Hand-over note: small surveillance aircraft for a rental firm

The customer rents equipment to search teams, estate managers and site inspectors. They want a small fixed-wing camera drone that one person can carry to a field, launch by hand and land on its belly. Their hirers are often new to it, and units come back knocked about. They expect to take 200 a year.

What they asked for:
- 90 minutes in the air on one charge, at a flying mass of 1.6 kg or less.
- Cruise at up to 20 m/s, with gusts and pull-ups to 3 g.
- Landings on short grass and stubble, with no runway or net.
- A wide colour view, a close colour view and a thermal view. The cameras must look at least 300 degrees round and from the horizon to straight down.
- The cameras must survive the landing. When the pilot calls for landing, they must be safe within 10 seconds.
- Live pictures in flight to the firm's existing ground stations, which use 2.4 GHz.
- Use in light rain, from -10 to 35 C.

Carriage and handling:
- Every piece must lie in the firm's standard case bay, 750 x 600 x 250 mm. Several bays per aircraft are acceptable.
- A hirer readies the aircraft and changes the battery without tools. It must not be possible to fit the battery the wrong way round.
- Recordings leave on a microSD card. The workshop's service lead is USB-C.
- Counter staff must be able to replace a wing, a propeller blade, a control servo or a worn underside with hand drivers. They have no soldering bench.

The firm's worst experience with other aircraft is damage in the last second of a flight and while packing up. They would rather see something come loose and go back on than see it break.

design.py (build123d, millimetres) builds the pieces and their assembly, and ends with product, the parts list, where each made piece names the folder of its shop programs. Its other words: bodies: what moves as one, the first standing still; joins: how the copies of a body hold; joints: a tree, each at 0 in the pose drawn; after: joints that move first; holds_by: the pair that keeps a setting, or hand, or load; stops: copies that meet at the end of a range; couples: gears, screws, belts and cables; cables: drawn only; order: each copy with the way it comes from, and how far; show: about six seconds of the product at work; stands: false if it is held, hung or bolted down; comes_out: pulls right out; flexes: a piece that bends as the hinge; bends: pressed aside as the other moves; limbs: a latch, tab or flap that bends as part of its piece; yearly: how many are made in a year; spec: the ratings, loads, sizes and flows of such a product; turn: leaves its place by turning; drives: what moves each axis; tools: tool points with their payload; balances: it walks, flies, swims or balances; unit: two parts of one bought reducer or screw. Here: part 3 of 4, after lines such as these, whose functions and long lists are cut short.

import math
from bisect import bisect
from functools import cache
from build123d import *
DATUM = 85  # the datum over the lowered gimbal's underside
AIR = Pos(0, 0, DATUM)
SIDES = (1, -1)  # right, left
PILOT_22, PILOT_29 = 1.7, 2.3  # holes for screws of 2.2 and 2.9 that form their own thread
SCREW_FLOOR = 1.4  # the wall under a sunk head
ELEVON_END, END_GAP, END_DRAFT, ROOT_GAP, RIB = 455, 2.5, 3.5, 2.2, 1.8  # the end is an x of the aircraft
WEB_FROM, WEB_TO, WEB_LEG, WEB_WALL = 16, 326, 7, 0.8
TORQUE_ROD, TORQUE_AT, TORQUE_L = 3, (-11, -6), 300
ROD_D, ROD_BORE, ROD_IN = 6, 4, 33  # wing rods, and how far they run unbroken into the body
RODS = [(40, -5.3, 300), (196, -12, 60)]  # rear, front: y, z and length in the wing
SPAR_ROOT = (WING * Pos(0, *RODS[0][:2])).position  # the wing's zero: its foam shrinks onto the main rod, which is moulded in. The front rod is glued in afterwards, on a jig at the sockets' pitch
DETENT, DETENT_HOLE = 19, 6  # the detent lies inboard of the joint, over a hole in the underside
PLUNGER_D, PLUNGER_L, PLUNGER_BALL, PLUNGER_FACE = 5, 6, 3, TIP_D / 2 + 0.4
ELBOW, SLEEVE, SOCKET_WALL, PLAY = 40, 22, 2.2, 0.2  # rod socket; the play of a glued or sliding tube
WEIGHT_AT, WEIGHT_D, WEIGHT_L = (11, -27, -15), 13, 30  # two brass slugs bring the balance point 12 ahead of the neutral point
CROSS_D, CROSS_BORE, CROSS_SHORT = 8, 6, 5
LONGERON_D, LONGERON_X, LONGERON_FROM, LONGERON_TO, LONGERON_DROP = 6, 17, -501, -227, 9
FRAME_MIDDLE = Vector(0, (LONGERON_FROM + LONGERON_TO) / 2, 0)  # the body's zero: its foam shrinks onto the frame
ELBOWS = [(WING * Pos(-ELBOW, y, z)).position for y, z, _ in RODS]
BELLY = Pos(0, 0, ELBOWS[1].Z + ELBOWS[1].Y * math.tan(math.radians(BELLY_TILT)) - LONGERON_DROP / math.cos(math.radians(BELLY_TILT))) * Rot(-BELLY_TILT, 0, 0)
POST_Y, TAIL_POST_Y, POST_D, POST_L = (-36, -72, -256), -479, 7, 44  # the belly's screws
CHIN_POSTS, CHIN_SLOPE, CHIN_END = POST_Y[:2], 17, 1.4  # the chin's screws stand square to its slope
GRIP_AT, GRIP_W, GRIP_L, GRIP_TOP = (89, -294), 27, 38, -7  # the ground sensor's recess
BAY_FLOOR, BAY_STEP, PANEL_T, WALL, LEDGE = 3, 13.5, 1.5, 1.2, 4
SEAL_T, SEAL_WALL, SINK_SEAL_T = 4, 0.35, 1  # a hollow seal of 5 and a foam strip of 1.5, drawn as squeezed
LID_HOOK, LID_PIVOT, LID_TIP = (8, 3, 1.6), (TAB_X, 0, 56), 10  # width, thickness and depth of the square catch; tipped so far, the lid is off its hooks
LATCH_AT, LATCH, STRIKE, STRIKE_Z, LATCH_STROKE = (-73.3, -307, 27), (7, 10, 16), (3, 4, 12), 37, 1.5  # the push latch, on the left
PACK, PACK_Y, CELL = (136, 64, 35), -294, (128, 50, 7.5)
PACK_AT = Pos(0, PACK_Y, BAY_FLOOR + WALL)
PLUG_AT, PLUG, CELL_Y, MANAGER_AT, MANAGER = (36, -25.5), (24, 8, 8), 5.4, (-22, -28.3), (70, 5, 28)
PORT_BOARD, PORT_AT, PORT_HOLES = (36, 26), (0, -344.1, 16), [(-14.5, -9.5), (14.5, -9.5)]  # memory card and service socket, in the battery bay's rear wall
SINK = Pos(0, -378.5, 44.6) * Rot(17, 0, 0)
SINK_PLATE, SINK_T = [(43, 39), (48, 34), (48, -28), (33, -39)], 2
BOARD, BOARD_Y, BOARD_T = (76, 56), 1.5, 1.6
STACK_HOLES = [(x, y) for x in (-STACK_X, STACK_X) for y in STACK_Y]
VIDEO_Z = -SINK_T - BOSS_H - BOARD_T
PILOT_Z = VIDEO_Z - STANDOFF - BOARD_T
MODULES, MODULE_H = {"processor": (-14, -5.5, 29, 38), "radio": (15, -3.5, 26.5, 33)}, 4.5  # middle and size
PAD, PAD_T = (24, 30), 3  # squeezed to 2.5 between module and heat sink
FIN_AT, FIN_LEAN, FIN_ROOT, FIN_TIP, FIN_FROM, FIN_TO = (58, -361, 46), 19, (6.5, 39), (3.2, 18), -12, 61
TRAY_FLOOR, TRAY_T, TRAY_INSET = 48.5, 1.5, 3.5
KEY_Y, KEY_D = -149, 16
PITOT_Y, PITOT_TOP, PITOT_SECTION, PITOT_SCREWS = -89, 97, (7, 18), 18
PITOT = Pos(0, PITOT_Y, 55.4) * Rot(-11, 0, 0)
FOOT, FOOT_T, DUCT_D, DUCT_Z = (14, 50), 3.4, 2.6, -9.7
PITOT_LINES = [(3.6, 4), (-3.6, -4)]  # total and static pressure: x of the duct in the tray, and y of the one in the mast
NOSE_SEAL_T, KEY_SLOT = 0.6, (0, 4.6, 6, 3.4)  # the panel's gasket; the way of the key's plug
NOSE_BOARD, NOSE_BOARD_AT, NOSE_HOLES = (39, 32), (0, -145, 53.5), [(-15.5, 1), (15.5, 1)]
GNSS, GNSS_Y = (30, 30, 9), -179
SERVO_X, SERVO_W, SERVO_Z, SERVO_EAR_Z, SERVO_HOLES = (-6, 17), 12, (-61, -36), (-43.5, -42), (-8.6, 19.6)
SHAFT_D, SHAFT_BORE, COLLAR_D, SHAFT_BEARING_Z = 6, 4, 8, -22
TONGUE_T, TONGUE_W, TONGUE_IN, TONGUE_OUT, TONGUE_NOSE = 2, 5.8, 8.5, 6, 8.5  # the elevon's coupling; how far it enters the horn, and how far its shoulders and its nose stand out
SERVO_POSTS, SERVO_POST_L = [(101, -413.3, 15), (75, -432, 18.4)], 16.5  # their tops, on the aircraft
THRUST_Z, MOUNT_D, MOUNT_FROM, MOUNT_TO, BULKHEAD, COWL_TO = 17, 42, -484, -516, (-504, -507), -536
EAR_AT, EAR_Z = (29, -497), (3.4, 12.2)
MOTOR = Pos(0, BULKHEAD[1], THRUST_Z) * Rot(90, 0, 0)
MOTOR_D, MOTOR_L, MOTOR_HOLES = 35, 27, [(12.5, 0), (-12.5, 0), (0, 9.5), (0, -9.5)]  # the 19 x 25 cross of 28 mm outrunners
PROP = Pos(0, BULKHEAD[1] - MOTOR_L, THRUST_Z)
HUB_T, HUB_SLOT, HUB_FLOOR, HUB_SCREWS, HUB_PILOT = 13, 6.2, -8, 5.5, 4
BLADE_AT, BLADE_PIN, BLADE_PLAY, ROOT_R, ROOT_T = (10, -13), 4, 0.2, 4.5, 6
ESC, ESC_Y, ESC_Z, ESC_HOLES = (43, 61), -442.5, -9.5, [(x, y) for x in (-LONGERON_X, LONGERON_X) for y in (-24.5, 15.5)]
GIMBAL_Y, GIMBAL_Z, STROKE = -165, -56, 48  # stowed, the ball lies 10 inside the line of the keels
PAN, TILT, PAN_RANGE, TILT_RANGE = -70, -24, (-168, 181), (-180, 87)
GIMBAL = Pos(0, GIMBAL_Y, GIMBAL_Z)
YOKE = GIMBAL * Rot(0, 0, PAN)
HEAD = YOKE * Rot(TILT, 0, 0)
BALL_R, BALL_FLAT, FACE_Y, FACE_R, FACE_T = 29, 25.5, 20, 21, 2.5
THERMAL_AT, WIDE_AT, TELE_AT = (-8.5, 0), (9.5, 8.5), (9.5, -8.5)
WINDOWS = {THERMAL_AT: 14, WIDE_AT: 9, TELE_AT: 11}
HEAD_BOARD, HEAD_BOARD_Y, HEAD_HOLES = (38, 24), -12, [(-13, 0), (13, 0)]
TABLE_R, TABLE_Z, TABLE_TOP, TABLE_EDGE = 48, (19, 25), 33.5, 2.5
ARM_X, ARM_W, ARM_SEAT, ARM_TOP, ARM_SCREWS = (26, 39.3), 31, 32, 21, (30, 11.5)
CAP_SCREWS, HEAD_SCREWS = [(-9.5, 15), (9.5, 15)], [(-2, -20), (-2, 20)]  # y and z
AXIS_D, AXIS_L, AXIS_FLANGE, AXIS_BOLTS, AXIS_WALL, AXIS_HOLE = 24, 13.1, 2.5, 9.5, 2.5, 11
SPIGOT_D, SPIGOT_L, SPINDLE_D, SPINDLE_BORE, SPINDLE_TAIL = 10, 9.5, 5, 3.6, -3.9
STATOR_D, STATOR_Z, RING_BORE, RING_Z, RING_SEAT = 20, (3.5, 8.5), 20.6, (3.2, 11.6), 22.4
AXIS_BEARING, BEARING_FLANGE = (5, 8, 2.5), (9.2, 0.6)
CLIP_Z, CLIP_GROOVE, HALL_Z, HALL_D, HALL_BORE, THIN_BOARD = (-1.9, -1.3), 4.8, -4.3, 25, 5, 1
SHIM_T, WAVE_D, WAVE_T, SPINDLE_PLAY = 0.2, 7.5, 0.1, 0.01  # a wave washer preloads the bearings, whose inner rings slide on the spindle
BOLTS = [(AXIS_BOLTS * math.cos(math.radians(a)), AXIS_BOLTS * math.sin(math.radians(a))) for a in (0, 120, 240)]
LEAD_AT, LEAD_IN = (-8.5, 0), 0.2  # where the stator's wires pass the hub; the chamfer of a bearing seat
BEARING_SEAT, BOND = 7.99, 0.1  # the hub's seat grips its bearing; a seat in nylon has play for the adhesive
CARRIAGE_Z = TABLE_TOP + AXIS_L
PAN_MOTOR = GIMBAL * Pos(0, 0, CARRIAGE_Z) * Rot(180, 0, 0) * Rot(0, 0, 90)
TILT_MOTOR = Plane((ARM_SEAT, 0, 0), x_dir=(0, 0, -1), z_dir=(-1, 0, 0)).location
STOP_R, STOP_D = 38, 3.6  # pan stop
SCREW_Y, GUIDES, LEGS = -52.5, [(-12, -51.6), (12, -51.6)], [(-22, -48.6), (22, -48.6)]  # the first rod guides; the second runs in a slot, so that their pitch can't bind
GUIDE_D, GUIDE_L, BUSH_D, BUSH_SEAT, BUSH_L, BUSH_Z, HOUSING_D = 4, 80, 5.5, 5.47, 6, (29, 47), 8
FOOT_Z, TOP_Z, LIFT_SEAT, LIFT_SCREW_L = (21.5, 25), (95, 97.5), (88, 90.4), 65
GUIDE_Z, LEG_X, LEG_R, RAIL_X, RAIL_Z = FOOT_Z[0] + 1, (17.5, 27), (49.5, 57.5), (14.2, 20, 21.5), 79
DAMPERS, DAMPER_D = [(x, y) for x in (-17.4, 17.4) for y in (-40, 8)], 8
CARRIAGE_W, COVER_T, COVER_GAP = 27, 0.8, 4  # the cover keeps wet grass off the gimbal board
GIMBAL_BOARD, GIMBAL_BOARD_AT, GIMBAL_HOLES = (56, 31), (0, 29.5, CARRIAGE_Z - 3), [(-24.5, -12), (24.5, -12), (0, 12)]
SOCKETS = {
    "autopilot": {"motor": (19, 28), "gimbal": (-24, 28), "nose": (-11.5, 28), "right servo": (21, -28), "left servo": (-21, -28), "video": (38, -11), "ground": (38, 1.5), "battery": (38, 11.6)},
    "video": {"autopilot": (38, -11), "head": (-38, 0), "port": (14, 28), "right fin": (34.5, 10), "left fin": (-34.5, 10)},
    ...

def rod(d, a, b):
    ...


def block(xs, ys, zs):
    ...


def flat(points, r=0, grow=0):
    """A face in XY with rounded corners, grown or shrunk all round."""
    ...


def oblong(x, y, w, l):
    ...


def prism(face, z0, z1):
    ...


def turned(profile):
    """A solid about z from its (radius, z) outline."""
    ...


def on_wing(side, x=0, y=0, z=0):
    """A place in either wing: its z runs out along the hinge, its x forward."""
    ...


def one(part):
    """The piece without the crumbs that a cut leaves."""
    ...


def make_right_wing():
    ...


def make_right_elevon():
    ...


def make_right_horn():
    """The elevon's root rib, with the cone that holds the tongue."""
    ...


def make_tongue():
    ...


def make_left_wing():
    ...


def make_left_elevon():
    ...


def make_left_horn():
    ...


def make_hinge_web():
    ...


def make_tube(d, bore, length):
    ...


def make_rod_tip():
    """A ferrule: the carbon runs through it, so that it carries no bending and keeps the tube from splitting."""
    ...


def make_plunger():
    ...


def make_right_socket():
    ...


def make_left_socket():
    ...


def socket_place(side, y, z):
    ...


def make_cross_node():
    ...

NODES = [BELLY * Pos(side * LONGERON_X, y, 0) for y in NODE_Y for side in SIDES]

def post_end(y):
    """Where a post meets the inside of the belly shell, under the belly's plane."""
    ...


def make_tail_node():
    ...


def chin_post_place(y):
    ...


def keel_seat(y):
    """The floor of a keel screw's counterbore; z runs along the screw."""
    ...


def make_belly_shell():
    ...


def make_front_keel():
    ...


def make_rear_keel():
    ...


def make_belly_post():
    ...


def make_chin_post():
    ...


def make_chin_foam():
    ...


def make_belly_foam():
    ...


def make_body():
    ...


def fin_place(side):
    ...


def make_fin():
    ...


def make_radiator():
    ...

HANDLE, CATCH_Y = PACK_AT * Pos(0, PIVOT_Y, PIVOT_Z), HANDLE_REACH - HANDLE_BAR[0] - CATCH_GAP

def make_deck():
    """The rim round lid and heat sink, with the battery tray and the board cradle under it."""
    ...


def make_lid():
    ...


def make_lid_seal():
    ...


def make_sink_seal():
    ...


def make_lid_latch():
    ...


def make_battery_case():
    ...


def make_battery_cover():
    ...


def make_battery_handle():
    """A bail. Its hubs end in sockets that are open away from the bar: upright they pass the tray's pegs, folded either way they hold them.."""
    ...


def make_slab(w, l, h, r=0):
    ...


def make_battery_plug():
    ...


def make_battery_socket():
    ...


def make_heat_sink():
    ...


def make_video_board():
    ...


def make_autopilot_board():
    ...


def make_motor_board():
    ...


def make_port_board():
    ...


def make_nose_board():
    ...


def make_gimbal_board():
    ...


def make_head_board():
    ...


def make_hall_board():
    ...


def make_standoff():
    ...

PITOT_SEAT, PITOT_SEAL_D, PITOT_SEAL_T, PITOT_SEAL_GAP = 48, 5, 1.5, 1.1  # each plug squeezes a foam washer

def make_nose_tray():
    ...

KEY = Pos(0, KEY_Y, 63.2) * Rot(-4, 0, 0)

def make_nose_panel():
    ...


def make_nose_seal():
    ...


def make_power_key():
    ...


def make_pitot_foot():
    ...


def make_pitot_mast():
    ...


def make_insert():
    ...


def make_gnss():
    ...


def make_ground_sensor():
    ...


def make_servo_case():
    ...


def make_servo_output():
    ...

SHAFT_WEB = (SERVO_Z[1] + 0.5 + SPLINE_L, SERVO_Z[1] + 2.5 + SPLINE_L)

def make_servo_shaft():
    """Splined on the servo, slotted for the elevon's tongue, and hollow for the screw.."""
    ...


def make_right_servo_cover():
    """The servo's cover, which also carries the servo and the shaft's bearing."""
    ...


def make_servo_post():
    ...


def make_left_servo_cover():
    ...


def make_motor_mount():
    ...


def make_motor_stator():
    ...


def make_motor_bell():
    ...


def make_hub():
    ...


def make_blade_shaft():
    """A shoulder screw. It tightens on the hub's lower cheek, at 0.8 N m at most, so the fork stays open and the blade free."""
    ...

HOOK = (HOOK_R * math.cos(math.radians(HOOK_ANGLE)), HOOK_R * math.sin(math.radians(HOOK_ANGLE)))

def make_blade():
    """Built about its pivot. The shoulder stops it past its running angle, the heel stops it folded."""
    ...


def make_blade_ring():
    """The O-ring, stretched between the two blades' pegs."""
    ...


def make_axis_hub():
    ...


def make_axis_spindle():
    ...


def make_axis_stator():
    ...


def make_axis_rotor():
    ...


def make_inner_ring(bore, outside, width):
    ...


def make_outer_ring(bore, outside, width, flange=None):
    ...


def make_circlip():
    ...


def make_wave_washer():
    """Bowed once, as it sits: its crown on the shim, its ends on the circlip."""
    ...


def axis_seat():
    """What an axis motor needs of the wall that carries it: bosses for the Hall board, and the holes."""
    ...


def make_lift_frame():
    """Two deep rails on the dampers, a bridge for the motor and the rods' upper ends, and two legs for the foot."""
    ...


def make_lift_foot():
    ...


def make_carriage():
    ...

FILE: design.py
def make_gimbal_cover():
    """A tray over the board's parts, in the board's frame. Its notches let the leads out, and the water."""
    (w, l), roof = GIMBAL_BOARD, THIN_BOARD + COVER_GAP
    with BuildPart() as cover:
        add(prism(flat(oblong(0, 0, w + 2 * (COVER_T + PLAY), l + 2 * (COVER_T + PLAY)), 2), 0, roof + COVER_T))
        add(prism(flat(oblong(0, 0, w + 2 * PLAY, l + 2 * PLAY), 1.2), 0, roof), mode=Mode.SUBTRACT)
        add([rod(4.4, (x, y, THIN_BOARD), (x, y, roof + 0.2)) for x, y in GIMBAL_HOLES])
        add([rod(2.5, (x, y, 0), (x, y, 9)) for x, y in GIMBAL_HOLES], mode=Mode.SUBTRACT)
        add([prism(flat(oblong(x, y, *(2 * [8] if name == "autopilot" else 2 * [5]))), 0, roof - 0.4) for name, (x, y) in SOCKETS["gimbal"].items()], mode=Mode.SUBTRACT)
    return cover.part

def make_lift_motor():
    with BuildPart() as motor:
        add([make_slab(12, 10, 9), Pos(0, 0, 9) * (make_tube(12, 0, 15) & make_slab(12, 10, 15)), Pos(0, 0, 24) * make_slab(12, 10, 3.5, 2)])
        add([rod(1.6, (x, 0, 0), (x, 0, 2)) for x in (-4.5, 4.5)] + [rod(3.05, (0, 0, 0), (0, 0, 6))], mode=Mode.SUBTRACT)
    return motor.part


def make_lift_screw():
    with BuildPart() as screw:
        add([rod(3, (0, 0, 6), (0, 0, -1)), rod(4, (0, 0, -1), (0, 0, -1 - LIFT_SCREW_L))])
    return screw.part


def make_lift_nut():
    with BuildPart() as nut:
        add([make_tube(6, 4.05, 6), Pos(0, 0, 6) * (make_tube(10, 4.05, 1.5) & make_slab(10, 7, 1.5))])
    return nut.part


def make_damper():
    with BuildPart() as damper:
        height = TRAY_FLOOR - GIMBAL_Z - TOP_Z[1]
        add(make_tube(DAMPER_D, 0, height))
        add([rod(2, (0, 0, 0), (0, 0, 3)), rod(2, (0, 0, height - 3), (0, 0, height))], mode=Mode.SUBTRACT)
    return damper.part


# ---- Gimbal: yoke and head
PEG_ANGLE, RIB_ANGLE = (-90 - sum(travel) / 2 - 180 for travel in (PAN_RANGE, TILT_RANGE))  # the stops past both ranges, which guard the leads


def make_turntable():
    z0, z1 = TABLE_Z
    with BuildPart() as table:
        with BuildSketch(Plane.XZ):
            add(flat([(0, ARM_TOP), (TABLE_R - 4, ARM_TOP), (TABLE_R - 3, z0), (TABLE_R, z0), (TABLE_R, z1), (TABLE_R - 1.4, z1), (TABLE_R - 1.4, ARM_TOP + 1.6),
                      (23, ARM_TOP + 1.6), (AXIS_D / 2 + 0.5, TABLE_TOP - 3), (AXIS_D / 2 + 0.5, TABLE_TOP), (0, TABLE_TOP)]))
            fillet(vertices().filter_by(lambda v: v.X == TABLE_R and v.Y == z0), TABLE_EDGE)
        revolve(axis=Axis.Z)
        Sphere(BALL_R + 0.8, mode=Mode.SUBTRACT)
        with Locations(Rot(0, 0, PEG_ANGLE)):
            add(rod(STOP_D, (STOP_R, 0, ARM_TOP + 1), (STOP_R, 0, z1 + 4)))
        with Locations(Rot(0, 0, 180)):
            add([rod(d, (x, y, 20), (x, y, top)) for x, y in BOLTS for d, top in ((2.3, 40), (4.3, TABLE_TOP - 1.5))], mode=Mode.SUBTRACT)
        add([rod(2.5, (side * ARM_SCREWS[0], way * ARM_SCREWS[1], 15), (side * ARM_SCREWS[0], way * ARM_SCREWS[1], 30)) for side in SIDES for way in (1, -1)], mode=Mode.SUBTRACT)
        # The head's cable leaves the spindle here and enters the arm
        add([rod(5, (0, 0, 25), (0, 0, 40)), block((0, 16), (-1.5, 1.5), (25, 40)), prism(flat(oblong(36.5, 0, 5, 5), 1.5), 15, 30)], mode=Mode.SUBTRACT)
    return table.part


def arm_outline(grow=0):
    """Across the tilt axis: x up, y along the turntable."""
    return (Face(Wire.make_circle(ARM_W / 2 + grow)) + flat(oblong((ARM_TOP + grow) / 2, 0, ARM_TOP + grow, ARM_W + 2 * grow))).face()


def arm_frame(x):
    return Plane((x, 0, 0), x_dir=(0, 0, 1), z_dir=(1, 0, 0)).location


def make_yoke_arm():
    bosses, holes = axis_seat()
    with BuildPart() as arm:
        add(arm_frame(0) * prism(arm_outline(), *ARM_X))
        add(rod(AXIS_D + 2, (ARM_X[0], 0, 0), (ARM_SEAT, 0, 0)), mode=Mode.SUBTRACT)
        add(arm_frame(0) * prism(arm_outline(-1.4), ARM_SEAT + AXIS_WALL, ARM_X[1]), mode=Mode.SUBTRACT)
        with Locations(TILT_MOTOR):
            add(bosses)
            add(holes, mode=Mode.SUBTRACT)
        add([rod(PILOT_22, (ARM_SCREWS[0], way * ARM_SCREWS[1], ARM_TOP - 7), (ARM_SCREWS[0], way * ARM_SCREWS[1], ARM_TOP)) for way in (1, -1)], mode=Mode.SUBTRACT)
        add(block((ARM_SEAT + AXIS_WALL, ARM_X[1]), (-2.5, 2.5), (15, 25)), mode=Mode.SUBTRACT)
        add([rod(5.5, (ARM_SEAT + 1, y, z), (ARM_X[1] - SCREW_FLOOR, y, z)) for y, z in CAP_SCREWS])
        add([rod(PILOT_22, (ARM_SEAT, y, z), (ARM_X[1], y, z)) for y, z in CAP_SCREWS], mode=Mode.SUBTRACT)
    return arm.part


def make_arm_cap():
    with BuildPart() as cap:
        add(arm_frame(0) * prism(arm_outline(), ARM_X[1], ARM_X[1] + 2))
        chamfer(cap.faces().sort_by(Axis.X)[-1].edges().filter_by(lambda e: e.center().Z < ARM_TOP - 1), 1.2)
        add(arm_frame(0) * prism(arm_outline(-2.4), ARM_X[1], ARM_X[1] + 0.8), mode=Mode.SUBTRACT)
        add([rod(6.6, (ARM_X[1] - SCREW_FLOOR, y, z), (ARM_X[1] + 1, y, z)) for y, z in CAP_SCREWS])
        add([rod(d, (x, y, z), (50, y, z)) for y, z in CAP_SCREWS for d, x in ((2.5, 30), (4.6, ARM_X[1]))], mode=Mode.SUBTRACT)
    return cap.part


def head_shell(side):
    """Half of the ball, open to the front for the camera carrier. The halves meet in a lap, and two screws draw them together."""
    with BuildPart() as shell:
        add(Solid.make_sphere(BALL_R, Plane.YZ) & block((-BALL_FLAT, BALL_FLAT), (-40, FACE_Y), (-40, 40)))
        add(Solid.make_sphere(BALL_R - 1.6, Plane.YZ) & block((1.6 - BALL_FLAT, BALL_FLAT - 1.6), (-40, FACE_Y - FACE_T - 1.2), (-40, 40)), mode=Mode.SUBTRACT)
        add([rod(2 * FACE_R - 2.2, (0, FACE_Y - FACE_T, 0), (0, 30, 0)), rod(2 * FACE_R - 5, (0, 0, 0), (0, 30, 0))], mode=Mode.SUBTRACT)
        lap = rod(2 * BALL_R - 1.6 + 0.1 * side, (-1, 0, 0), (1.5, 0, 0)) & block((-2, 2), (-40, 12 + 0.1 * side), (-40, 40))
        add(block((-40, 0), (-40, 40), (-40, 40)).fuse(lap), mode=Mode.SUBTRACT if side > 0 else Mode.INTERSECT)
        add([rod(5.5 if side > 0 else 6.6, (0, y, z), (side * BALL_R, y, z)) & Solid.make_sphere(BALL_R - 0.8, Plane.YZ) for y, z in HEAD_SCREWS])
        bores = [(PILOT_22, 0, 7)] if side > 0 else [(2.5, 0, -BALL_R), (4.6, -SCREW_FLOOR, -BALL_R)]
        add([rod(d, (a, y, z), (b, y, z)) for y, z in HEAD_SCREWS for d, a, b in bores], mode=Mode.SUBTRACT)
    return shell.part


def make_drive_shell():
    floor = ARM_SEAT - AXIS_L
    with BuildPart() as shell:
        add(head_shell(1))
        add(rod(AXIS_D + 4, (floor - 1.5, 0, 0), (BALL_FLAT - 0.5, 0, 0)))
        add([rod(AXIS_D + 1.4, (floor, 0, 0), (30, 0, 0)), rod(5, (10, 0, 0), (30, 0, 0))], mode=Mode.SUBTRACT)
        with Locations(TILT_MOTOR):
            add([rod(2.3, (x, y, AXIS_L - 1), (x, y, AXIS_L + 3)) for x, y in BOLTS], mode=Mode.SUBTRACT)
    return one(shell.part)


def make_idler_shell():
    """Its stub has room in the bearing, and is glued there in line with the tilt motor."""
    with BuildPart() as shell:
        add(head_shell(-1))
        add([rod(8, (1 - BALL_FLAT, 0, 0), (-ARM_SEAT, 0, 0)), rod(7 - 3 * BOND, (-ARM_SEAT, 0, 0), (-ARM_SEAT - 3, 0, 0))])
        add(Rot(RIB_ANGLE, 0, 0) * block((0.5 - BALL_FLAT, 0.6 - ARM_SEAT), (0, AXIS_BOLTS + 2), (-1.5, 1.5)))
        add(rod(4, (-20, 0, 0), (-40, 0, 0)), mode=Mode.SUBTRACT)
    return one(shell.part)


LENS_D = {THERMAL_AT: 17, WIDE_AT: 7.5, TELE_AT: 9.5}


def make_camera_carrier():
    back = FACE_Y - FACE_T
    with BuildPart() as carrier:
        add(rod(2 * FACE_R - 2.4, (0, back, 0), (0, FACE_Y, 0)))
        with Locations(Plane((THERMAL_AT[0], FACE_Y, 0), z_dir=(0, 1, 0))):
            add(turned([(0, -0.5), (11, -0.5), (11, 0), (10, 1.3), (0, 1.3)]))
        # Two posts reach back past the cameras to the head board
        add([block((-2, 2), (HEAD_BOARD_Y + 0.5, back + 0.5), (way * 11.5, way * 15)) for way in (1, -1)])
        add([block((-2.4, 2.4), (HEAD_BOARD_Y, HEAD_BOARD_Y + 5.5), (z - 2.4, z + 2.4)) for z, _ in HEAD_HOLES])
        add([rod(PILOT_22, (0, HEAD_BOARD_Y, z), (0, HEAD_BOARD_Y + 6, z)) for z, _ in HEAD_HOLES], mode=Mode.SUBTRACT)
        add([rod(LENS_D[x, z] + 1.8, (x, back - 3, z), (x, back + 0.5, z)) for x, z in (WIDE_AT, TELE_AT)])
        add([rod(LENS_D[x, z] + 0.15, (x, back - 3, z), (x, back, z)) for x, z in (WIDE_AT, TELE_AT)], mode=Mode.SUBTRACT)
        for (x, z), d in WINDOWS.items():
            add([rod(d + 0.2, (x, FACE_Y - 1, z), (x, 30, z)), rod(d - 2.5, (x, back - 1, z), (x, 30, z))], mode=Mode.SUBTRACT)
            add(Solid.make_cone(d / 2, d / 2 + 2.5, 1.5, Plane((x, FACE_Y, z), z_dir=(0, 1, 0))), mode=Mode.SUBTRACT)
    return carrier.part


def make_camera(at, side, depth, length):
    """A camera, its front against the carrier: a square body behind a round lens."""
    with BuildPart() as camera:
        add([Pos(0, 0, -length) * make_slab(side, side, depth, 1), rod(LENS_D[at], (0, 0, 1 - length), (0, 0, 0))])
        add(rod(LENS_D[at] - 3, (0, 0, -0.6), (0, 0, 0)), mode=Mode.SUBTRACT)
    return camera.part


# ---- Screws: the origin is under the head, and the shank points to -z
def make_screw(d, length, head, high, kind):
    with BuildPart() as screw:
        tip = (0.2, -length) if kind == "tapping" else (0.38 * d, -length)
        shank = [(0, -length), tip, (d / 2, (0.8 * d if kind == "tapping" else 0.12 * d) - length)]
        crown = {"cap": [(d / 2, 0), (head / 2, 0), (head / 2, high - 0.2), (head / 2 - 0.2, high)], "sunk": [(d / 2, (d - head) / 2), (head / 2, 0), (head / 2, high)]}
        add(turned([*shank, *crown.get(kind, [(d / 2, 0), (head / 2, 0), (head / 2, 0.5 * high), (0.32 * head, high)]), (0, high)]))
        with BuildSketch(Plane.XY.offset(high)):
            if kind == "cap":
                RegularPolygon(0.4 * d, 6, major_radius=False)
            else:
                Rectangle(0.5 * head, 0.12 * head)
                Rectangle(0.12 * head, 0.5 * head)
        extrude(amount=-max(0.6 * high, 0.8), mode=Mode.SUBTRACT)
    return screw.part


# ---- Places of what repeats
FLIP = Rot(180, 0, 0)
HUB_SIDE = [PAN_MOTOR, YOKE * TILT_MOTOR]  # pan, tilt
SPINDLE_SIDE = [YOKE * Pos(0, 0, CARRIAGE_Z) * FLIP * Rot(0, 0, 180), HEAD * TILT_MOTOR]
AXIS_BEARINGS = [Pos(0, 0, -BEARING_FLANGE[1]), Pos(0, 0, SPIGOT_L + BEARING_FLANGE[1]) * FLIP]
IDLER = YOKE * Pos(-ARM_SEAT, 0, 0) * Rot(0, -90, 0)
BLADES = [PROP * Rot(0, turn, 0) * Pos(*BLADE_AT) for turn in (0, 180)]
LIFT_MOTOR = GIMBAL * Pos(0, SCREW_Y, LIFT_SEAT[1])
HEAD_BOARD_AT = HEAD * Plane((0, HEAD_BOARD_Y, 0), x_dir=(0, 0, 1), z_dir=(0, -1, 0)).location
LENSES = {at: HEAD * Plane((at[0], FACE_Y - FACE_T, at[1]), x_dir=(1, 0, 0), z_dir=(0, 1, 0)).location for at in WINDOWS}
ESC_AT = BELLY * Pos(0, ESC_Y, ESC_Z) * Rot(0, 180, 0)
GIMBAL_BOARD_PLACE = GIMBAL * Pos(GIMBAL_BOARD_AT) * Rot(0, 180, 0)
ALONG_Y, ALONG_X = Rot(-90, 0, 0), Rot(0, 90, 0)


def make_thermal_pad():
    return make_slab(*PAD, PAD_T, 1)


def make_balance_weight():
    return make_tube(WEIGHT_D, 0, WEIGHT_L)


def make_wing_rod(length):
    return make_tube(ROD_D, ROD_BORE, length + ROD_IN)


def make_cross_tube(elbow):
    return make_tube(CROSS_D, CROSS_BORE, 2 * (elbow.X - CROSS_SHORT))


if __name__ == "__main__":
    small_screw, long_screw = make_screw(2.2, 6.5, 4.2, 1.8, "tapping"), make_screw(2.2, 9.5, 4.2, 1.8, "tapping")
    short_m2, post, blade = make_screw(2, 4, 4, 1.6, "pan"), make_chin_post(), make_blade()
    assembly = Compound(children=[
        AIR * Pos(FRAME_MIDDLE) * make_body(),  # Body-1
        *[AIR * socket_place(1, y, z) * make_right_socket() for y, z, _ in RODS],  # Right socket
        *[AIR * socket_place(-1, y, z) * make_left_socket() for y, z, _ in RODS],  # Left socket
        AIR * Pos(CROSS_SHORT - ELBOWS[0].X, ELBOWS[0].Y, ELBOWS[0].Z) * ALONG_X * make_cross_tube(ELBOWS[0]),  # Rear cross tube-1
        AIR * Pos(CROSS_SHORT - ELBOWS[1].X, ELBOWS[1].Y, ELBOWS[1].Z) * ALONG_X * make_cross_tube(ELBOWS[1]),  # Front cross tube-1
        *[AIR * BELLY * Pos(side * LONGERON_X, LONGERON_FROM, 0) * ALONG_Y * make_tube(LONGERON_D, ROD_BORE, LONGERON_TO - LONGERON_FROM) for side in SIDES],  # Longeron
        *[AIR * place * make_cross_node() for place in NODES],  # Cross node
        AIR * make_tail_node(),  # Tail node-1
        *[AIR * socket_place(side, y, z) * Pos(-side * DETENT, 0, -PLUNGER_FACE) * make_plunger() for side in SIDES for y, z, _ in RODS],  # Detent
        AIR * Pos(SPAR_ROOT) * make_right_wing(),  # Right wing-1
        AIR * Pos(-SPAR_ROOT.X, SPAR_ROOT.Y, SPAR_ROOT.Z) * make_left_wing(),  # Left wing-1
        *[AIR * on_wing(side, -ROD_IN, *RODS[0][:2]) * make_wing_rod(RODS[0][2]) for side in SIDES],  # Main rod
        *[AIR * on_wing(side, -ROD_IN, *RODS[1][:2]) * make_wing_rod(RODS[1][2]) for side in SIDES],  # Front rod
        *[AIR * on_wing(side, 0, y, z) * make_rod_tip() for side in SIDES for y, z, _ in RODS],  # Rod tip
        AIR * make_right_elevon(),  # Right elevon-1
        AIR * make_left_elevon(),  # Left elevon-1
        AIR * make_right_horn(),  # Right horn-1
        AIR * make_left_horn(),  # Left horn-1
        *[AIR * on_wing(side) * Rot(90, 0, 0) * Pos(0, 0, -TONGUE_T / 2) * make_tongue() for side in SIDES],  # Tongue
        *[AIR * on_wing(side, ROOT_GAP, *TORQUE_AT) * make_tube(TORQUE_ROD, 0, TORQUE_L) for side in SIDES],  # Torque rod
        *[AIR * on_wing(side, (WEB_FROM + WEB_TO) / 2) * Rot(90 - side * 90, 0, 0) * make_hinge_web() for side in SIDES],  # Hinge web
        AIR * make_right_servo_cover(),  # Right servo cover-1
        AIR * make_left_servo_cover(),  # Left servo cover-1
        *[AIR * on_wing(side) * make_servo_case() for side in SIDES],  # Servo
        *[AIR * on_wing(side) * make_servo_output() for side in SIDES],  # Servo output
        *[AIR * on_wing(side) * make_servo_shaft() for side in SIDES],  # Servo shaft
        *[AIR * on_wing(side, SHAFT_WEB[1]) * make_screw(2, 6, 3.8, 2, "cap") for side in SIDES],  # Shaft screw
        *[AIR * on_wing(side, SHAFT_BEARING_Z) * make_inner_ring(SHAFT_D, 10, 3) for side in SIDES],  # Shaft bearing inner
        *[AIR * on_wing(side, SHAFT_BEARING_Z) * make_outer_ring(SHAFT_D, 10, 3) for side in SIDES],  # Shaft bearing outer
        *[AIR * on_wing(side, SERVO_EAR_Z[0], x) * FLIP * small_screw for side in SIDES for x in SERVO_HOLES],  # Servo screw
        *[AIR * Pos(side * x, y, z) * make_servo_post() for side in SIDES for x, y, z in SERVO_POSTS],  # Servo post
        *[AIR * Pos(side * x, y, z + SCREW_FLOOR) * small_screw for side in SIDES for x, y, z in SERVO_POSTS],  # Cover screw
        *[AIR * Pos(side * WEIGHT_AT[0], *WEIGHT_AT[1:]) * make_balance_weight() for side in SIDES],  # Balance weight
        AIR * make_deck(),  # Deck-1
        AIR * make_lid(),  # Lid-1
        AIR * make_lid_seal(),  # Lid seal-1
        AIR * Pos(LATCH_AT) * make_lid_latch(),  # Lid latch-1
        AIR * Pos(*LATCH_AT[:2], STRIKE_Z) * make_slab(*STRIKE),  # Lid strike-1
        AIR * SINK * Pos(0, 0, -SINK_T - SINK_SEAL_T) * make_sink_seal(),  # Sink seal-1
        AIR * PACK_AT * Pos(*PLUG_AT) * make_battery_socket(),  # Battery socket-1
        AIR * PACK_AT * make_battery_case(),  # Battery case-1
        AIR * PACK_AT * make_battery_cover(),  # Battery cover-1
        *[AIR * PACK_AT * Pos(0, CELL_Y, WALL + k * CELL[2]) * make_slab(*CELL, 2) for k in range(4)],  # Cell
        AIR * PACK_AT * Pos(*PLUG_AT) * make_battery_plug(),  # Battery plug-1
        AIR * PACK_AT * Pos(*MANAGER_AT, WALL) * make_slab(*MANAGER),  # Battery manager-1
        AIR * HANDLE * make_battery_handle(),  # Battery handle-1
        *[AIR * HANDLE * Pos(side * 59.5, 0, 0) * Rot(0, side * 90, 0) * make_tube(3, 0, 8) for side in SIDES],  # Handle pin
        AIR * SINK * make_heat_sink(),  # Heat sink-1
        *[AIR * SINK * Pos(x, y, VIDEO_Z + BOARD_T + MODULE_H) * make_thermal_pad() for x, y, _, _ in MODULES.values()],  # Thermal pad
        AIR * SINK * Pos(0, BOARD_Y, VIDEO_Z) * make_video_board(),  # Video board-1
        AIR * SINK * Pos(*MODULES["processor"][:2], VIDEO_Z + BOARD_T) * make_slab(*MODULES["processor"][2:], MODULE_H, 1),  # Processor module-1
        AIR * SINK * Pos(*MODULES["radio"][:2], VIDEO_Z + BOARD_T) * make_slab(*MODULES["radio"][2:], MODULE_H, 1),  # Radio module-1
        AIR * SINK * Pos(0, BOARD_Y, PILOT_Z) * make_autopilot_board(),  # Autopilot board-1
        *[AIR * SINK * Pos(x, y, VIDEO_Z) * make_standoff() for x, y in STACK_HOLES],  # Standoff
        *[AIR * SINK * Pos(x, y, PILOT_Z - 2.5) * FLIP * make_screw(2.5, 8, 4.5, 2.5, "cap") for x, y in STACK_HOLES],  # Stack screw
        AIR * Pos(PORT_AT) * make_port_board(),  # Port board-1
        *[AIR * Pos(PORT_AT) * Pos(x, y, BOARD_T) * small_screw for x, y in PORT_HOLES],  # Port screw
        *[AIR * fin_place(side) * make_fin() for side in SIDES],  # Fin
        *[AIR * fin_place(side) * make_radiator() for side in SIDES],  # Radiator
        AIR * make_nose_tray(),  # Nose tray-1
        AIR * make_nose_seal(),  # Nose seal-1
        AIR * make_nose_panel(),  # Nose panel-1
        AIR * KEY * make_power_key(),  # Power key-1
        AIR * Pos(NOSE_BOARD_AT) * make_nose_board(),  # Nose board-1
        *[AIR * Pos(NOSE_BOARD_AT) * Pos(x, y, THIN_BOARD) * small_screw for x, y in NOSE_HOLES],  # Nose screw
        AIR * Pos(0, GNSS_Y, TRAY_FLOOR + TRAY_T) * make_gnss(),  # Satellite receiver-1
        AIR * make_pitot_foot(),  # Pitot foot-1
        AIR * make_pitot_mast(),  # Pitot mast-1
        *[AIR * Pos(0, PITOT_Y + y, PITOT_SEAT) * make_tube(PITOT_SEAL_D, 3, PITOT_SEAL_T) for _, y in PITOT_LINES],  # Pitot seal
        *[AIR * PITOT * Pos(0, side * PITOT_SCREWS, -FOOT_T) * make_insert() for side in SIDES],  # Pitot insert
        *[AIR * PITOT * Pos(0, side * PITOT_SCREWS, -0.8) * make_screw(3, 6, 5.5, 0.5, "sunk") for side in SIDES],  # Pitot screw
        AIR * Pos(*GRIP_AT, GRIP_TOP) * make_ground_sensor(),  # Ground sensor-1
        *[AIR * Pos(GRIP_AT[0], GRIP_AT[1] + side * 6.5, GRIP_TOP) * make_tube(10.9, 0, 0.8) for side in SIDES],  # Sensor lens
        AIR * BELLY * make_belly_shell(),  # Belly shell-1
        AIR * BELLY * make_chin_foam(),  # Chin foam-1
        AIR * BELLY * make_belly_foam(),  # Belly foam-1
        AIR * BELLY * make_front_keel(),  # Front keel-1
        AIR * BELLY * make_rear_keel(),  # Rear keel-1
        *[AIR * BELLY * chin_post_place(y) * post for y in CHIN_POSTS],  # Chin post
        AIR * BELLY * Pos(0, POST_Y[2], post_end(POST_Y[2])) * make_belly_post(),  # Belly post-1
        *[AIR * BELLY * keel_seat(y) * FLIP * long_screw for y in (*POST_Y, TAIL_POST_Y)],  # Keel screw
        AIR * ESC_AT * make_motor_board(),  # Motor board-1
        *[AIR * ESC_AT * Pos(x, y, BOARD_T) * small_screw for x, y in ESC_HOLES],  # Motor board screw
        AIR * make_motor_mount(),  # Motor mount-1
        *[AIR * Pos(side * EAR_AT[0], EAR_AT[1], EAR_Z[1] + 2) * make_screw(2.9, 9.5, 5.6, 2.2, "tapping") for side in SIDES],  # Mount screw
        AIR * MOTOR * make_motor_stator(),  # Motor stator-1
        AIR * MOTOR * make_motor_bell(),  # Motor bell-1
        *[AIR * MOTOR * Pos(x, y, BULKHEAD[1] - BULKHEAD[0]) * FLIP * make_screw(3, 6, 5.5, 3, "cap") for x, y in MOTOR_HOLES],  # Motor screw
        AIR * PROP * make_hub(),  # Hub-1
        *[AIR * PROP * Pos(side * HUB_SCREWS, HUB_FLOOR + 3, 0) * Rot(90, 0, 0) * make_screw(2.5, 8, 4.5, 2.5, "cap") for side in SIDES],  # Hub screw
        *[AIR * place * blade for place in BLADES],  # Blade
        *[AIR * PROP * Pos(side * BLADE_AT[0], BLADE_AT[1], HUB_T / 2) * make_blade_shaft() for side in SIDES],  # Blade shaft
        AIR * PROP * Pos(0, BLADE_AT[1] + HOOK[1], 0) * make_blade_ring(),  # Blade ring-1
        AIR * GIMBAL * make_lift_frame(),  # Lift frame-1
        AIR * GIMBAL * make_lift_foot(),  # Lift foot-1
        *[AIR * GIMBAL * Pos(x, y, FOOT_Z[0]) * FLIP * long_screw for x, y in LEGS],  # Foot screw
        *[AIR * GIMBAL * Pos(x, y, GUIDE_Z) * make_tube(GUIDE_D, 0, GUIDE_L) for x, y in GUIDES],  # Guide rod
        *[AIR * GIMBAL * Pos(x, y, TOP_Z[1]) * make_damper() for x, y in DAMPERS],  # Damper
        *[AIR * GIMBAL * Pos(x, y, TOP_Z[0]) * FLIP * make_screw(2, 5, 4, 1.6, "pan") for x, y in DAMPERS],  # Lower damper screw
        *[AIR * Pos(x, GIMBAL_Y + y, TRAY_FLOOR + TRAY_T) * short_m2 for x, y in DAMPERS],  # Upper damper screw
        AIR * LIFT_MOTOR * make_lift_motor(),  # Lift motor-1
        AIR * LIFT_MOTOR * make_lift_screw(),  # Lift screw-1
        *[AIR * GIMBAL * Pos(side * 4.5, SCREW_Y, LIFT_SEAT[0]) * FLIP * make_screw(1.6, 4, 3.2, 1.3, "pan") for side in SIDES],  # Lift motor screw
        AIR * GIMBAL * make_carriage(),  # Carriage-1
        AIR * GIMBAL * Pos(0, SCREW_Y, BUSH_Z[0]) * make_lift_nut(),  # Lift nut-1
        *[AIR * GIMBAL * Pos(*GUIDES[0], z) * make_tube(BUSH_D, GUIDE_D + 0.05, BUSH_L) for z in (BUSH_Z[0] + 0.3, BUSH_Z[1] - BUSH_L - 0.3)],  # Guide bush
        AIR * GIMBAL_BOARD_PLACE * make_gimbal_board(),  # Gimbal board-1
        AIR * GIMBAL_BOARD_PLACE * make_gimbal_cover(),  # Gimbal cover-1
        *[AIR * GIMBAL_BOARD_PLACE * Pos(x, y, THIN_BOARD + COVER_GAP + COVER_T) * long_screw for x, y in GIMBAL_HOLES],  # Gimbal board screw
        *[AIR * place * make_axis_hub() for place in HUB_SIDE],  # Axis hub
        *[AIR * place * make_axis_stator() for place in HUB_SIDE],  # Axis stator
        *[AIR * place * Pos(*LEAD_AT, -2) * make_tube(1.95, 1.5, 5) for place in HUB_SIDE],  # Lead sleeve
        *[AIR * place * seat * make_outer_ring(*AXIS_BEARING, BEARING_FLANGE) for place in HUB_SIDE for seat in AXIS_BEARINGS],  # Axis bearing outer
        *[AIR * place * Pos(0, 0, HALL_Z - THIN_BOARD) * make_hall_board() for place in HUB_SIDE],  # Hall board
        *[AIR * place * Pos(x, y, HALL_Z - THIN_BOARD) * FLIP * make_screw(2, 8, 4, 1.6, "pan") for place in HUB_SIDE for x, y in BOLTS],  # Axis hub screw
        *[AIR * place * make_axis_spindle() for place in SPINDLE_SIDE],  # Axis spindle
        *[AIR * place * make_axis_rotor() for place in SPINDLE_SIDE],  # Axis rotor
        *[AIR * place * seat * make_inner_ring(*AXIS_BEARING) for place in SPINDLE_SIDE for seat in AXIS_BEARINGS],  # Axis bearing inner
        *[AIR * place * Pos(0, 0, -BEARING_FLANGE[1] - SHIM_T) * make_tube(5.9, SPINDLE_D + 0.05, SHIM_T) for place in SPINDLE_SIDE],  # Preload washer
        *[AIR * place * Pos(0, 0, CLIP_Z[1]) * make_wave_washer() for place in SPINDLE_SIDE],  # Wave washer
        *[AIR * place * Pos(0, 0, CLIP_Z[0]) * make_circlip() for place in SPINDLE_SIDE],  # Circlip
        *[AIR * place * Pos(0, 0, SPINDLE_TAIL + 0.3) * make_tube(8, SPINDLE_D + 0.04, 1.5) for place in SPINDLE_SIDE],  # Encoder magnet
        *[AIR * place * Pos(x, y, AXIS_L + 1.5) * short_m2 for place in SPINDLE_SIDE for x, y in BOLTS],  # Spindle screw
        AIR * YOKE * make_turntable(),  # Turntable-1
        *[AIR * YOKE * Rot(0, 0, turn) * make_yoke_arm() for turn in (0, 180)],  # Yoke arm
        *[AIR * YOKE * Rot(0, 0, turn) * make_arm_cap() for turn in (0, 180)],  # Arm cap
        *[AIR * YOKE * Rot(0, 0, turn) * Pos(ARM_X[1], y, z) * ALONG_X * small_screw for turn in (0, 180) for y, z in CAP_SCREWS],  # Cap screw
        AIR * IDLER * Pos(-AXIS_BOLTS, 0, -HALL_Z - 8) * make_tube(2, 0, 8),  # Tilt stop-1

        *[AIR * YOKE * Pos(side * ARM_SCREWS[0], way * ARM_SCREWS[1], ARM_TOP + 1.6) * small_screw for side in SIDES for way in (1, -1)],  # Arm screw
        AIR * IDLER * make_outer_ring(7, AXIS_HOLE, 2.5),  # Idler bearing outer-1
        AIR * IDLER * make_inner_ring(7, AXIS_HOLE, 2.5),  # Idler bearing inner-1
        AIR * HEAD * make_drive_shell(),  # Drive shell-1
        AIR * HEAD * make_idler_shell(),  # Idler shell-1
        *[AIR * HEAD * Pos(-SCREW_FLOOR, y, z) * Rot(0, -90, 0) * small_screw for y, z in HEAD_SCREWS],  # Head screw
        AIR * HEAD * make_camera_carrier(),  # Camera carrier-1
        AIR * LENSES[THERMAL_AT] * make_camera(THERMAL_AT, 21, 11, 23.5),  # Thermal camera-1
        AIR * LENSES[WIDE_AT] * make_camera(WIDE_AT, 10.5, 4, 11),  # Wide camera-1
        AIR * LENSES[TELE_AT] * make_camera(TELE_AT, 10.5, 4, 20),  # Tele camera-1
        AIR * LENSES[THERMAL_AT] * Pos(0, 0, FACE_T - 1) * make_tube(WINDOWS[THERMAL_AT], 0, 1),  # Thermal window-1
        AIR * LENSES[WIDE_AT] * Pos(0, 0, FACE_T - 1) * make_tube(WINDOWS[WIDE_AT], 0, 0.7),  # Wide window-1
        AIR * LENSES[TELE_AT] * Pos(0, 0, FACE_T - 1) * make_tube(WINDOWS[TELE_AT], 0, 0.7),  # Tele window-1
        AIR * HEAD_BOARD_AT * make_head_board(),  # Head board-1
        *[AIR * HEAD_BOARD_AT * Pos(x, y, THIN_BOARD) * small_screw for x, y in HEAD_HOLES],  # Head board screw
    ])


def up(point):
    """A point of the airframe over the floor."""
    return [round(v, 3) for v in Vector(point) + Vector(0, 0, DATUM)]


def at(place, *point):
    return up((place * Pos(*point or (0, 0, 0))).position)


def along(place, *way):
    return [round(v, 5) for v in (place * Pos(*way)).position - place.position]


def n(name, *numbers):
    return [f"{name}-{k}" for k in numbers or (1,)]


def made(name, material, finish, **more):
    return {name: {"folder": name.lower().replace(" ", "_"), "material": material, "finish": finish, **more}}


def foam(*names):
    return {k: v for name in names for k, v in made(name, "foam", "#2b2b2c plastic").items()}


def nylon(*names, finish="#232324 plastic"):
    return {k: v for name in names for k, v in made(name, "PA12", finish).items()}


def bought(name, sold_as, material=None, finish=None, grams=None, **more):
    return {name: {"bought": sold_as, **{k: v for k, v in dict(material=material, finish=finish, grams=grams).items() if v}, **more}}


def carbon(name, d, bore, length):
    sold_as = f"pultruded carbon fibre tube {d} x {bore} x {length:.0f}" if bore else f"pultruded carbon fibre rod {d} x {length:.0f}"
    return bought(name, sold_as, "carbon fibre", "black plastic", round(1.55e-3 * math.pi / 4 * (d * d - bore * bore) * length, 1))


def thread(d, pitch, a, b, male=False):
    return {"male": male, "d": d, "pitch": pitch, "from": list(a), "to": list(b)}


def put(names, way=None, travel=40, **more):
    return {"put": [names] if isinstance(names, str) else names, **({"from": list(way), "travel": travel} if way else {}), **more}


def group(name, *steps):
    return {"group": name, "steps": [s for step in steps for s in (step if isinstance(step, list) else [step])]}


def joined(how, host, *guests):
    return [[guest, host, how] for guest in guests]


def cable(d, finish, *runs):
    """Straights and bends of BEND diameters' radius. A run: the body that holds it, the frame of its corners, and the corners."""
    corners = [(body, Vector(at(place, *p))) for body, place, *spots in runs for p in spots]
    ways = [(b - a).normalized() for (_, a), (_, b) in zip(corners, corners[1:])]
    points = [(*corners[0], ways[0])]
    for (body, corner), u, v in zip(corners[1:], ways, ways[1:]):
        back = BEND * d * math.tan(math.radians(u.get_angle(v)) / 2)
        points += [(body, corner - u * back, u), (body, corner + v * back, v)] if back > 0.1 else [(body, corner, u)]
    return {"d": d, "finish": finish, "through": [[body, [round(v, 2) for v in p], [round(v, 3) for v in way]] for body, p, way in [*points, (*corners[-1], ways[-1])]]}


def plug(board, name, out, body="airframe", leaves=True):
    """The run out of a socket on a board's edge."""
    (x, y), (place, size, thick) = SOCKETS[board][name], BOARDS[board]
    dx, dy = (math.copysign(out, x), 0) if abs(x) == size[0] / 2 else (0, math.copysign(out, y))
    return (body, place, *[(x, y, thick + 1.6), (x + dx, y + dy, thick + 1.6)][::1 if leaves else -1])


def pad(board, name, high, body="airframe"):
    place, _, thick = BOARDS[board]
    return (body, place, (*SOCKETS[board][name], thick + high))


def fixed(*corners):
    return ("airframe", HERE, *corners)


def channel(x, z, *ys):
    return ("airframe", BELLY, *((x, y, z) for y in ys))


def through_pan(aside):
    """Down the pan spindle, over the turntable and into the driven arm."""
    return [("carriage", YOKE, (0, aside, 55), (0, aside, 48)), ("yoke", YOKE, (0, aside, 38), (0, aside, 30.6), (15, aside, 30.6), (24, aside, 24.6), (37, aside, 24.6))]


UP, DOWN, AFT, AHEAD, HERE = (0, 0, 1), (0, 0, -1), (0, -1, 0), (0, 1, 0), Location()
BEND, LEAD = 3.2, "black rubber"
BOARDS = {"autopilot": (SINK * Pos(0, BOARD_Y, PILOT_Z), BOARD, BOARD_T), "video": (SINK * Pos(0, BOARD_Y, VIDEO_Z), BOARD, BOARD_T), "motor": (ESC_AT, ESC, BOARD_T),
          "port": (Pos(PORT_AT), PORT_BOARD, BOARD_T), "nose": (Pos(NOSE_BOARD_AT), NOSE_BOARD, THIN_BOARD), "gimbal": (GIMBAL_BOARD_PLACE, GIMBAL_BOARD, THIN_BOARD), "head": (HEAD_BOARD_AT, HEAD_BOARD, THIN_BOARD)}
HANDS = [(1, 1, "Right"), (2, -1, "Left")]  # number of the copy, side, name
OUT = {side: along(on_wing(side), 0, 0, 1) for side in SIDES}
IN = {side: along(on_wing(side), 0, 0, -1) for side in SIDES}
KEELWARD, SINKWARD, RIGHTWARD, LEFTWARD = along(BELLY, *DOWN), along(SINK, *DOWN), along(YOKE, 1, 0, 0), along(YOKE, -1, 0, 0)
MOTOR_NAME = "brushless outrunner motor 2810, 900 KV, 16.8 V 25 A"
SERVO_NAME = "digital micro servo 20 g, metal gears, magnetic sensor, 7.4 V, 1.5 A stalled, 0.45 N m, 3-pole socket"
AXIS_NAME = "frameless gimbal motor 24 x 8, bore 10, 0.02 N m"
LIFT_NAME = f"micro gear motor N20 with M4 x {LIFT_SCREW_L} lead screw and nut, 6 V, 0.7 A stalled, 1000 rpm, encoder"
LATCH_NAME = "push-push latch 7 x 10 x 16 with strike, 1.5 mm stroke, holds 50 N"
LID_PUSH = -round(math.degrees(LATCH_STROKE / (LID_PIVOT[0] - LATCH_AT[0] + STRIKE[0] / 2)), 2)
PLUG_NAME = "blade battery connector, 5 poles, 30 A"


def fixed_half(k):
    return [f"Axis hub-{k}", f"Axis stator-{k}", f"Lead sleeve-{k}", f"Hall board-{k}", *n("Axis bearing outer", 2 * k - 1, 2 * k), *n("Axis hub screw", 3 * k - 2, 3 * k - 1, 3 * k)]


def turning_half(k):
    return [*(f"{name}-{k}" for name in ("Axis spindle", "Axis rotor", "Preload washer", "Wave washer", "Circlip", "Encoder magnet")), *n("Axis bearing inner", 2 * k - 1, 2 * k), *n("Spindle screw", 3 * k - 2, 3 * k - 1, 3 * k)]


def axis_steps(k, name):
    ahead, back = along(HUB_SIDE[k - 1], *UP), along(HUB_SIDE[k - 1], *DOWN)
    return [group(f"{name} rotor", put(f"Axis spindle-{k}"), put(f"Axis rotor-{k}", back, 20)),
            group(f"{name} motor", put(f"Axis hub-{k}"), put(f"Lead sleeve-{k}", back, 8), put(f"Axis stator-{k}", ahead, 12), put([f"Axis bearing outer-{2 * k - 1}", f"Axis bearing inner-{2 * k - 1}"], back, 8),
                  put([f"Axis bearing outer-{2 * k}", f"Axis bearing inner-{2 * k}"], ahead, 8), put(f"@{name} rotor", ahead, 25), put(f"Preload washer-{k}", back, 8),
                  put(f"Wave washer-{k}", back, 8), put(f"Circlip-{k}", back, 8), put(f"Encoder magnet-{k}", back, 8))]


def servo_steps(k, side, hand):
    return [group(f"{hand} servo", put(f"{hand} servo cover-1"), put([f"Shaft bearing outer-{k}", f"Shaft bearing inner-{k}"], IN[side], 60), put(f"Servo shaft-{k}", IN[side], 80),
                  put([f"Servo-{k}", f"Servo output-{k}"], IN[side], 50), put(n("Servo screw", 2 * k - 1, 2 * k), IN[side], 40), put(f"Shaft screw-{k}", OUT[side], 45)),
            put(n("Servo post", 2 * k - 1, 2 * k), UP, 35), put(f"@{hand} servo", UP, 50), put(n("Cover screw", 2 * k - 1, 2 * k), UP, 15)]


def wing_steps(k, side, hand):
    return [group(f"{hand} elevon", put(f"Torque rod-{k}"), put(f"{hand} elevon-1", OUT[side], 320), put(f"{hand} horn-1", IN[side], 30), put(f"Tongue-{k}", IN[side], 15)),
            group(f"{hand} wing", put(f"Main rod-{k}"), put(f"{hand} wing-1", OUT[side], 330), put(f"Front rod-{k}", IN[side], 70), put(n("Rod tip", 2 * k - 1, 2 * k), IN[side], 40),
                  put(f"@{hand} elevon", along(on_wing(side), -1, 0, 0), 90), put(f"Hinge web-{k}", DOWN, 25)),
            put(f"@{hand} wing", OUT[side], 45)]


# Supply rails
#   15.4 V, 29 A peak: battery, its socket, the power pair, motor board. A shunt holds the propeller's bridge to 25 A; ahead of it a 7 A fuse feeds the autopilot's lead, 3.9 A peak on two 3.5 A contacts
#   Five 3 A converters on the autopilot, each with its own current limit, so that a fault on one rail leaves the others up:
#     7.4 V, 1.5 A stalled: right servo, on 3.5 A contacts.  7.4 V, 1.5 A stalled: left servo, likewise
#     5 V, 1.1 A peak: autopilot, ground sensor, and nose board with the lift motor (0.6 A stalled, behind a resetting fuse); each board makes its own 3.3 V
#     Behind a 3 A fuse, the payload: 7.4 V, 0.9 A for the gimbal board and cameras; 5 V, 1.8 A for the video board
# The power key wakes a latch on the autopilot, which enables the converters and the motor board's gate supply; held down again, it has the autopilot drop the latch.
# The autopilot keeps the payload off until it is asked for, and on the ground cuts it when the thermistor under the heat sink reads 55 C.
# Propeller motor: six transistors on the motor board, three phase wires. Servos: two pulse outputs of the autopilot, a lead each.
# Pan and tilt motors: two three-phase drivers on the gimbal board; a lead to each Hall board carries the phases and brings the angle back.
# Lift motor and its encoder, airspeed sensor and satellite receiver: nose board, on the autopilot's CAN bus.
# Each colour camera has four data lanes, their clock, master clock, reset and I2C to its serialiser on the head board, and from there one coaxial core to the video board's deserialiser.
# The thermal core has video and commands on USB. Both, with the inertial unit's I2C, run in a micro coaxial bundle through both spindles to the gimbal board, and in the video lead from there.
# Memory card and USB-C service socket: port board, in the battery bay.
# With the battery out, the socket's 5 V, 1.7 A peak, runs in the port lead to the video board, and on in the video lead to the autopilot. Ideal diodes keep it out of the converters.
# Lift and radio stay off on this supply, as does all that needs 7.4 or 15.4 V, and the autopilot can still cut the processor at 55 C.
# The battery manager is the pack's fuse: it opens on a short circuit, deep discharge and heat.
# Leads end in keyed plugs; those of the gimbal are micro coaxial, 2.4 x 1.2 in section, and pass the spindles lengthwise.
# Power pair, phases and cell tabs are soldered, and the pitot's hoses are bonded in their ducts
cables = [
    # Both tabs of each cell to the manager, which sets them in series, and its power pair and gauge lead to the plug
    *(cable(1.6, "aluminium", ("airframe", PACK_AT, (x, CELL_Y - CELL[1] / 2, z), (x, MANAGER_AT[1] + MANAGER[1] / 2, z))) for x in (-40, -10) for z in (7, 14, 21, 28)),
    *(cable(d, finish, ("airframe", PACK_AT, (MANAGER_AT[0] + MANAGER[0] / 2, -28, z), (PLUG_AT[0] + x, -28, z), (PLUG_AT[0] + x, -28, PLUG[2])))
      for d, finish, x, z in ((2.6, "red rubber", -8, 18), (2.6, LEAD, -4, 22), (1.2, "grey rubber", 6, 26))),
    # Battery to motor board, and the three phases
    cable(3, "red rubber", fixed((28.3, -319.5, -0.8), (28.3, -319.5, -12.3)), channel(28.3, -7.6, -412), ("airframe", BELLY, (27, -420, -12), (16, -424, -17.5), (-4, -431, -16)), pad("motor", "plus", 1.5)),
    cable(3, LEAD, fixed((31.7, -319.5, -0.8), (31.7, -319.5, -12.3)), channel(31.7, -7.6, -412), ("airframe", BELLY, (32, -434.5, -12.6)), pad("motor", "minus", 1.5)),
    *(cable(2.4, LEAD, pad("motor", phase, 1.2), ("airframe", BELLY, (wide, -479, -12.5), (x, -495, -10.8)), fixed((x, -507, -6), (x, -509.2, 2)))
      for phase, wide, x in (("A", 9.5, 3.2), ("B", 5, 0), ("C", -8, -3.2))),
    # Autopilot to motor board, battery gauge, ground sensor, servos and video board
    cable(2.8, LEAD, plug("autopilot", "motor", 10), fixed((31, -335, 12), (35.3, -338, -7.5)), channel(35.3, -3.4, -412), ("airframe", BELLY, (35, -438, -5), (32, -454.5, -12.7)), plug("motor", "autopilot", 0.5, leaves=False)),
    cable(1.4, LEAD, plug("autopilot", "battery", 6), fixed((44, -350, 14), (43, -338, 0.8), (43, -325, 0.8))),
    cable(1.6, LEAD, plug("autopilot", "ground", 9), fixed((58, -360, 20), (76, -333, 12), (81.7, -316, 11.5), (82.3, -308, 11.5))),
    *(cable(2, LEAD, plug("autopilot", f"{hand.lower()} servo", 9), fixed((side * 46, -405, 18.5), (side * 58, -399, 18)), ("airframe", on_wing(side), (12, side * 2, SERVO_Z[0]))) for _, side, hand in HANDS),
    cable(1.4, LEAD, plug("autopilot", "video", 5), plug("video", "autopilot", 5, leaves=False)),
    cable(1.8, LEAD, plug("video", "port", 5), fixed((6, -337.5, 29), (2, -346, 26.5)), pad("port", "video", 5)),
    # Radio to the fins
    *(cable(1.1, "grey rubber", pad("video", f"{hand.lower()} fin", 1.3), ("airframe", SINK, (side * 43, 12, -7.7)), fixed((side * 46, -362, 26.5), (side * 51.3, -361, 26.5)),
            ("airframe", fin_place(side), (0, 0, FIN_FROM - 3))) for _, side, hand in HANDS),
    # Forward along the left channel, up the well's slot, and in a loop to the carriage
    cable(2.4, LEAD, plug("autopilot", "gimbal", 10.5), fixed((-31, -335, 14), (-33.5, -335, -9.5)), channel(-33.5, -5, -240), fixed((-35, -217, -13), (-35, -215, 30)),
          fixed((-41, -196, 30)), ("carriage", GIMBAL, (-44, -8, 52), (-42, 38, 41)), plug("gimbal", "autopilot", 0.5, "carriage", False)),
    cable(1.4, "grey rubber", plug("video", "head", 5), fixed((-45, -366, 20), (-40, -345, 4), (-36.4, -332, -9.5)), channel(-36.4, -5, -240), fixed((-37.9, -217, -13), (-37.9, -212, 25)),
          fixed((-40, -197, 25)), ("carriage", GIMBAL, (-40, -10, 49), (-38, 27.5, 41)), plug("gimbal", "video", 0.5, "carriage", False)),
    cable(2.4, LEAD, plug("autopilot", "nose", 10.5), fixed((-22, -335, 26), (-28, -335, 10), (-30, -333, -9.5)), channel(-30.4, -5, -240),
          fixed((-32, -218, -13), (-32, -214.5, 42), (-18.5, -214.5, 49.5), (-17, -211, 60), (-14, -190, 57.2), (-12.5, -169, 57.2)), plug("nose", "autopilot", 1.5, leaves=False)),
    # Nose board to satellite receiver, lift motor, key and pitot
    cable(1.2, LEAD, plug("nose", "satellite", 3.5), fixed((0, GNSS_Y + 11, 56.6))),
    cable(1.6, LEAD, plug("nose", "lift", 2), fixed((12.8, -168, 57), (13.5, -208, 58), (6, GIMBAL_Y + SCREW_Y + 1, 59.5))),
    cable(0.8, LEAD, plug("nose", "key", 7), fixed((-7.5, -122, 57), (-7.5, -155, 59.5), (0, -155, 59.5), (0, KEY_Y + KEY_SLOT[1], 59.2)), ("airframe", KEY, (*KEY_SLOT[:2], -1))),
    *(cable(DUCT_D - 0.1, "clear", ("airframe", PITOT, (x, -27, DUCT_Z), (x, -32, DUCT_Z)), fixed((0.7 * x, -129, 57.2)), pad("nose", name, 2.7)) for name, (x, _) in zip(("total", "static"), PITOT_LINES)),
    # Gimbal board to both axes and the head
    cable(1.2, LEAD, plug("gimbal", "pan", 7, "carriage"), ("carriage", GIMBAL, (-13, 52, 51), (-2, 22, 51.2), (0, HALL_D / 2, 51.4))),
    cable(1.2, LEAD, plug("gimbal", "tilt", 6.5, "carriage"), ("carriage", GIMBAL, (22, 51.5, 51), (7.5, 21, 51), (4.2, 11, 55)), *through_pan(0.8), ("yoke", YOKE, (36.8, 0.8, HALL_D / 2))),
    cable(1.4, "grey rubber", plug("gimbal", "head", 7, "carriage"), ("carriage", GIMBAL, (10, 52, 51), (4, 22, 51), (2, 11, 55)), *through_pan(-0.6),
          ("yoke", YOKE, (37, -0.6, 18), (38.9, 0, 13), (38.9, 0, 0), (33, 0, 0)), ("head", HEAD, (22, 0, 0), (13.6, 0, 0), (13.6, -19, 0), (0, -17, 0)), pad("head", "gimbal", 1.6, "head")),
    *(cable(1.4, LEAD, (body, place, (*LEAD_AT, HALL_Z), (*LEAD_AT, STATOR_Z[0]))) for body, place in zip(("carriage", "yoke"), HUB_SIDE)),
    # The cameras' flat leads
    *(cable(0.3, "#c98a2b plastic", ("head", HEAD, (x, back, z), (x, back - 1.5, z), (side * 14, back - 3, z), (side * 14, HEAD_BOARD_Y - THIN_BOARD - 1.6, z)), plug("head", name, 0.5, "head", False))
      for name, (x, z), back, side in (("thermal", THERMAL_AT, -6, -1), ("wide", WIDE_AT, 6.5, 1), ("tele", TELE_AT, -2.5, 1))),
]

product = {
    "name": "Fixed-wing camera drone",
    "yearly": 200,
    "balances": True,
    "stands": False,
    "spec": {"grams": 1600, "size": [1200, 705, None], "volts": 15.4, "watts": 47, "run_hours": 1.5},
    "pieces": {
        **foam("Body", "Right wing", "Left wing", "Right elevon", "Left elevon", "Chin foam", "Belly foam"),
        **nylon("Right socket", "Left socket", "Cross node", "Tail node", "Right horn", "Left horn", "Right servo cover", "Left servo cover", "Servo post", "Deck", "Lid", "Battery case", "Battery cover",
                "Battery handle", "Nose tray", "Nose panel", "Pitot foot", "Chin post", "Belly post", "Motor mount", "Lift frame", "Lift foot", "Carriage", "Gimbal cover", "Turntable", "Yoke arm", "Arm cap",
                "Drive shell", "Idler shell", "Camera carrier"),
        **nylon("Front keel", "Rear keel", finish="#a9aaac plastic"),
        **made("Pitot mast", "resin", "white plastic"),
        **made("Belly shell", "PP", "#141415 plastic"),  # black impact copolymer, which stays tough in a landing at -10 C
        **made("Hinge web", "rubber CR", "#2b2b2c plastic"),
        **made("Fin", "rubber EPDM", "#4a4a46 plastic"),
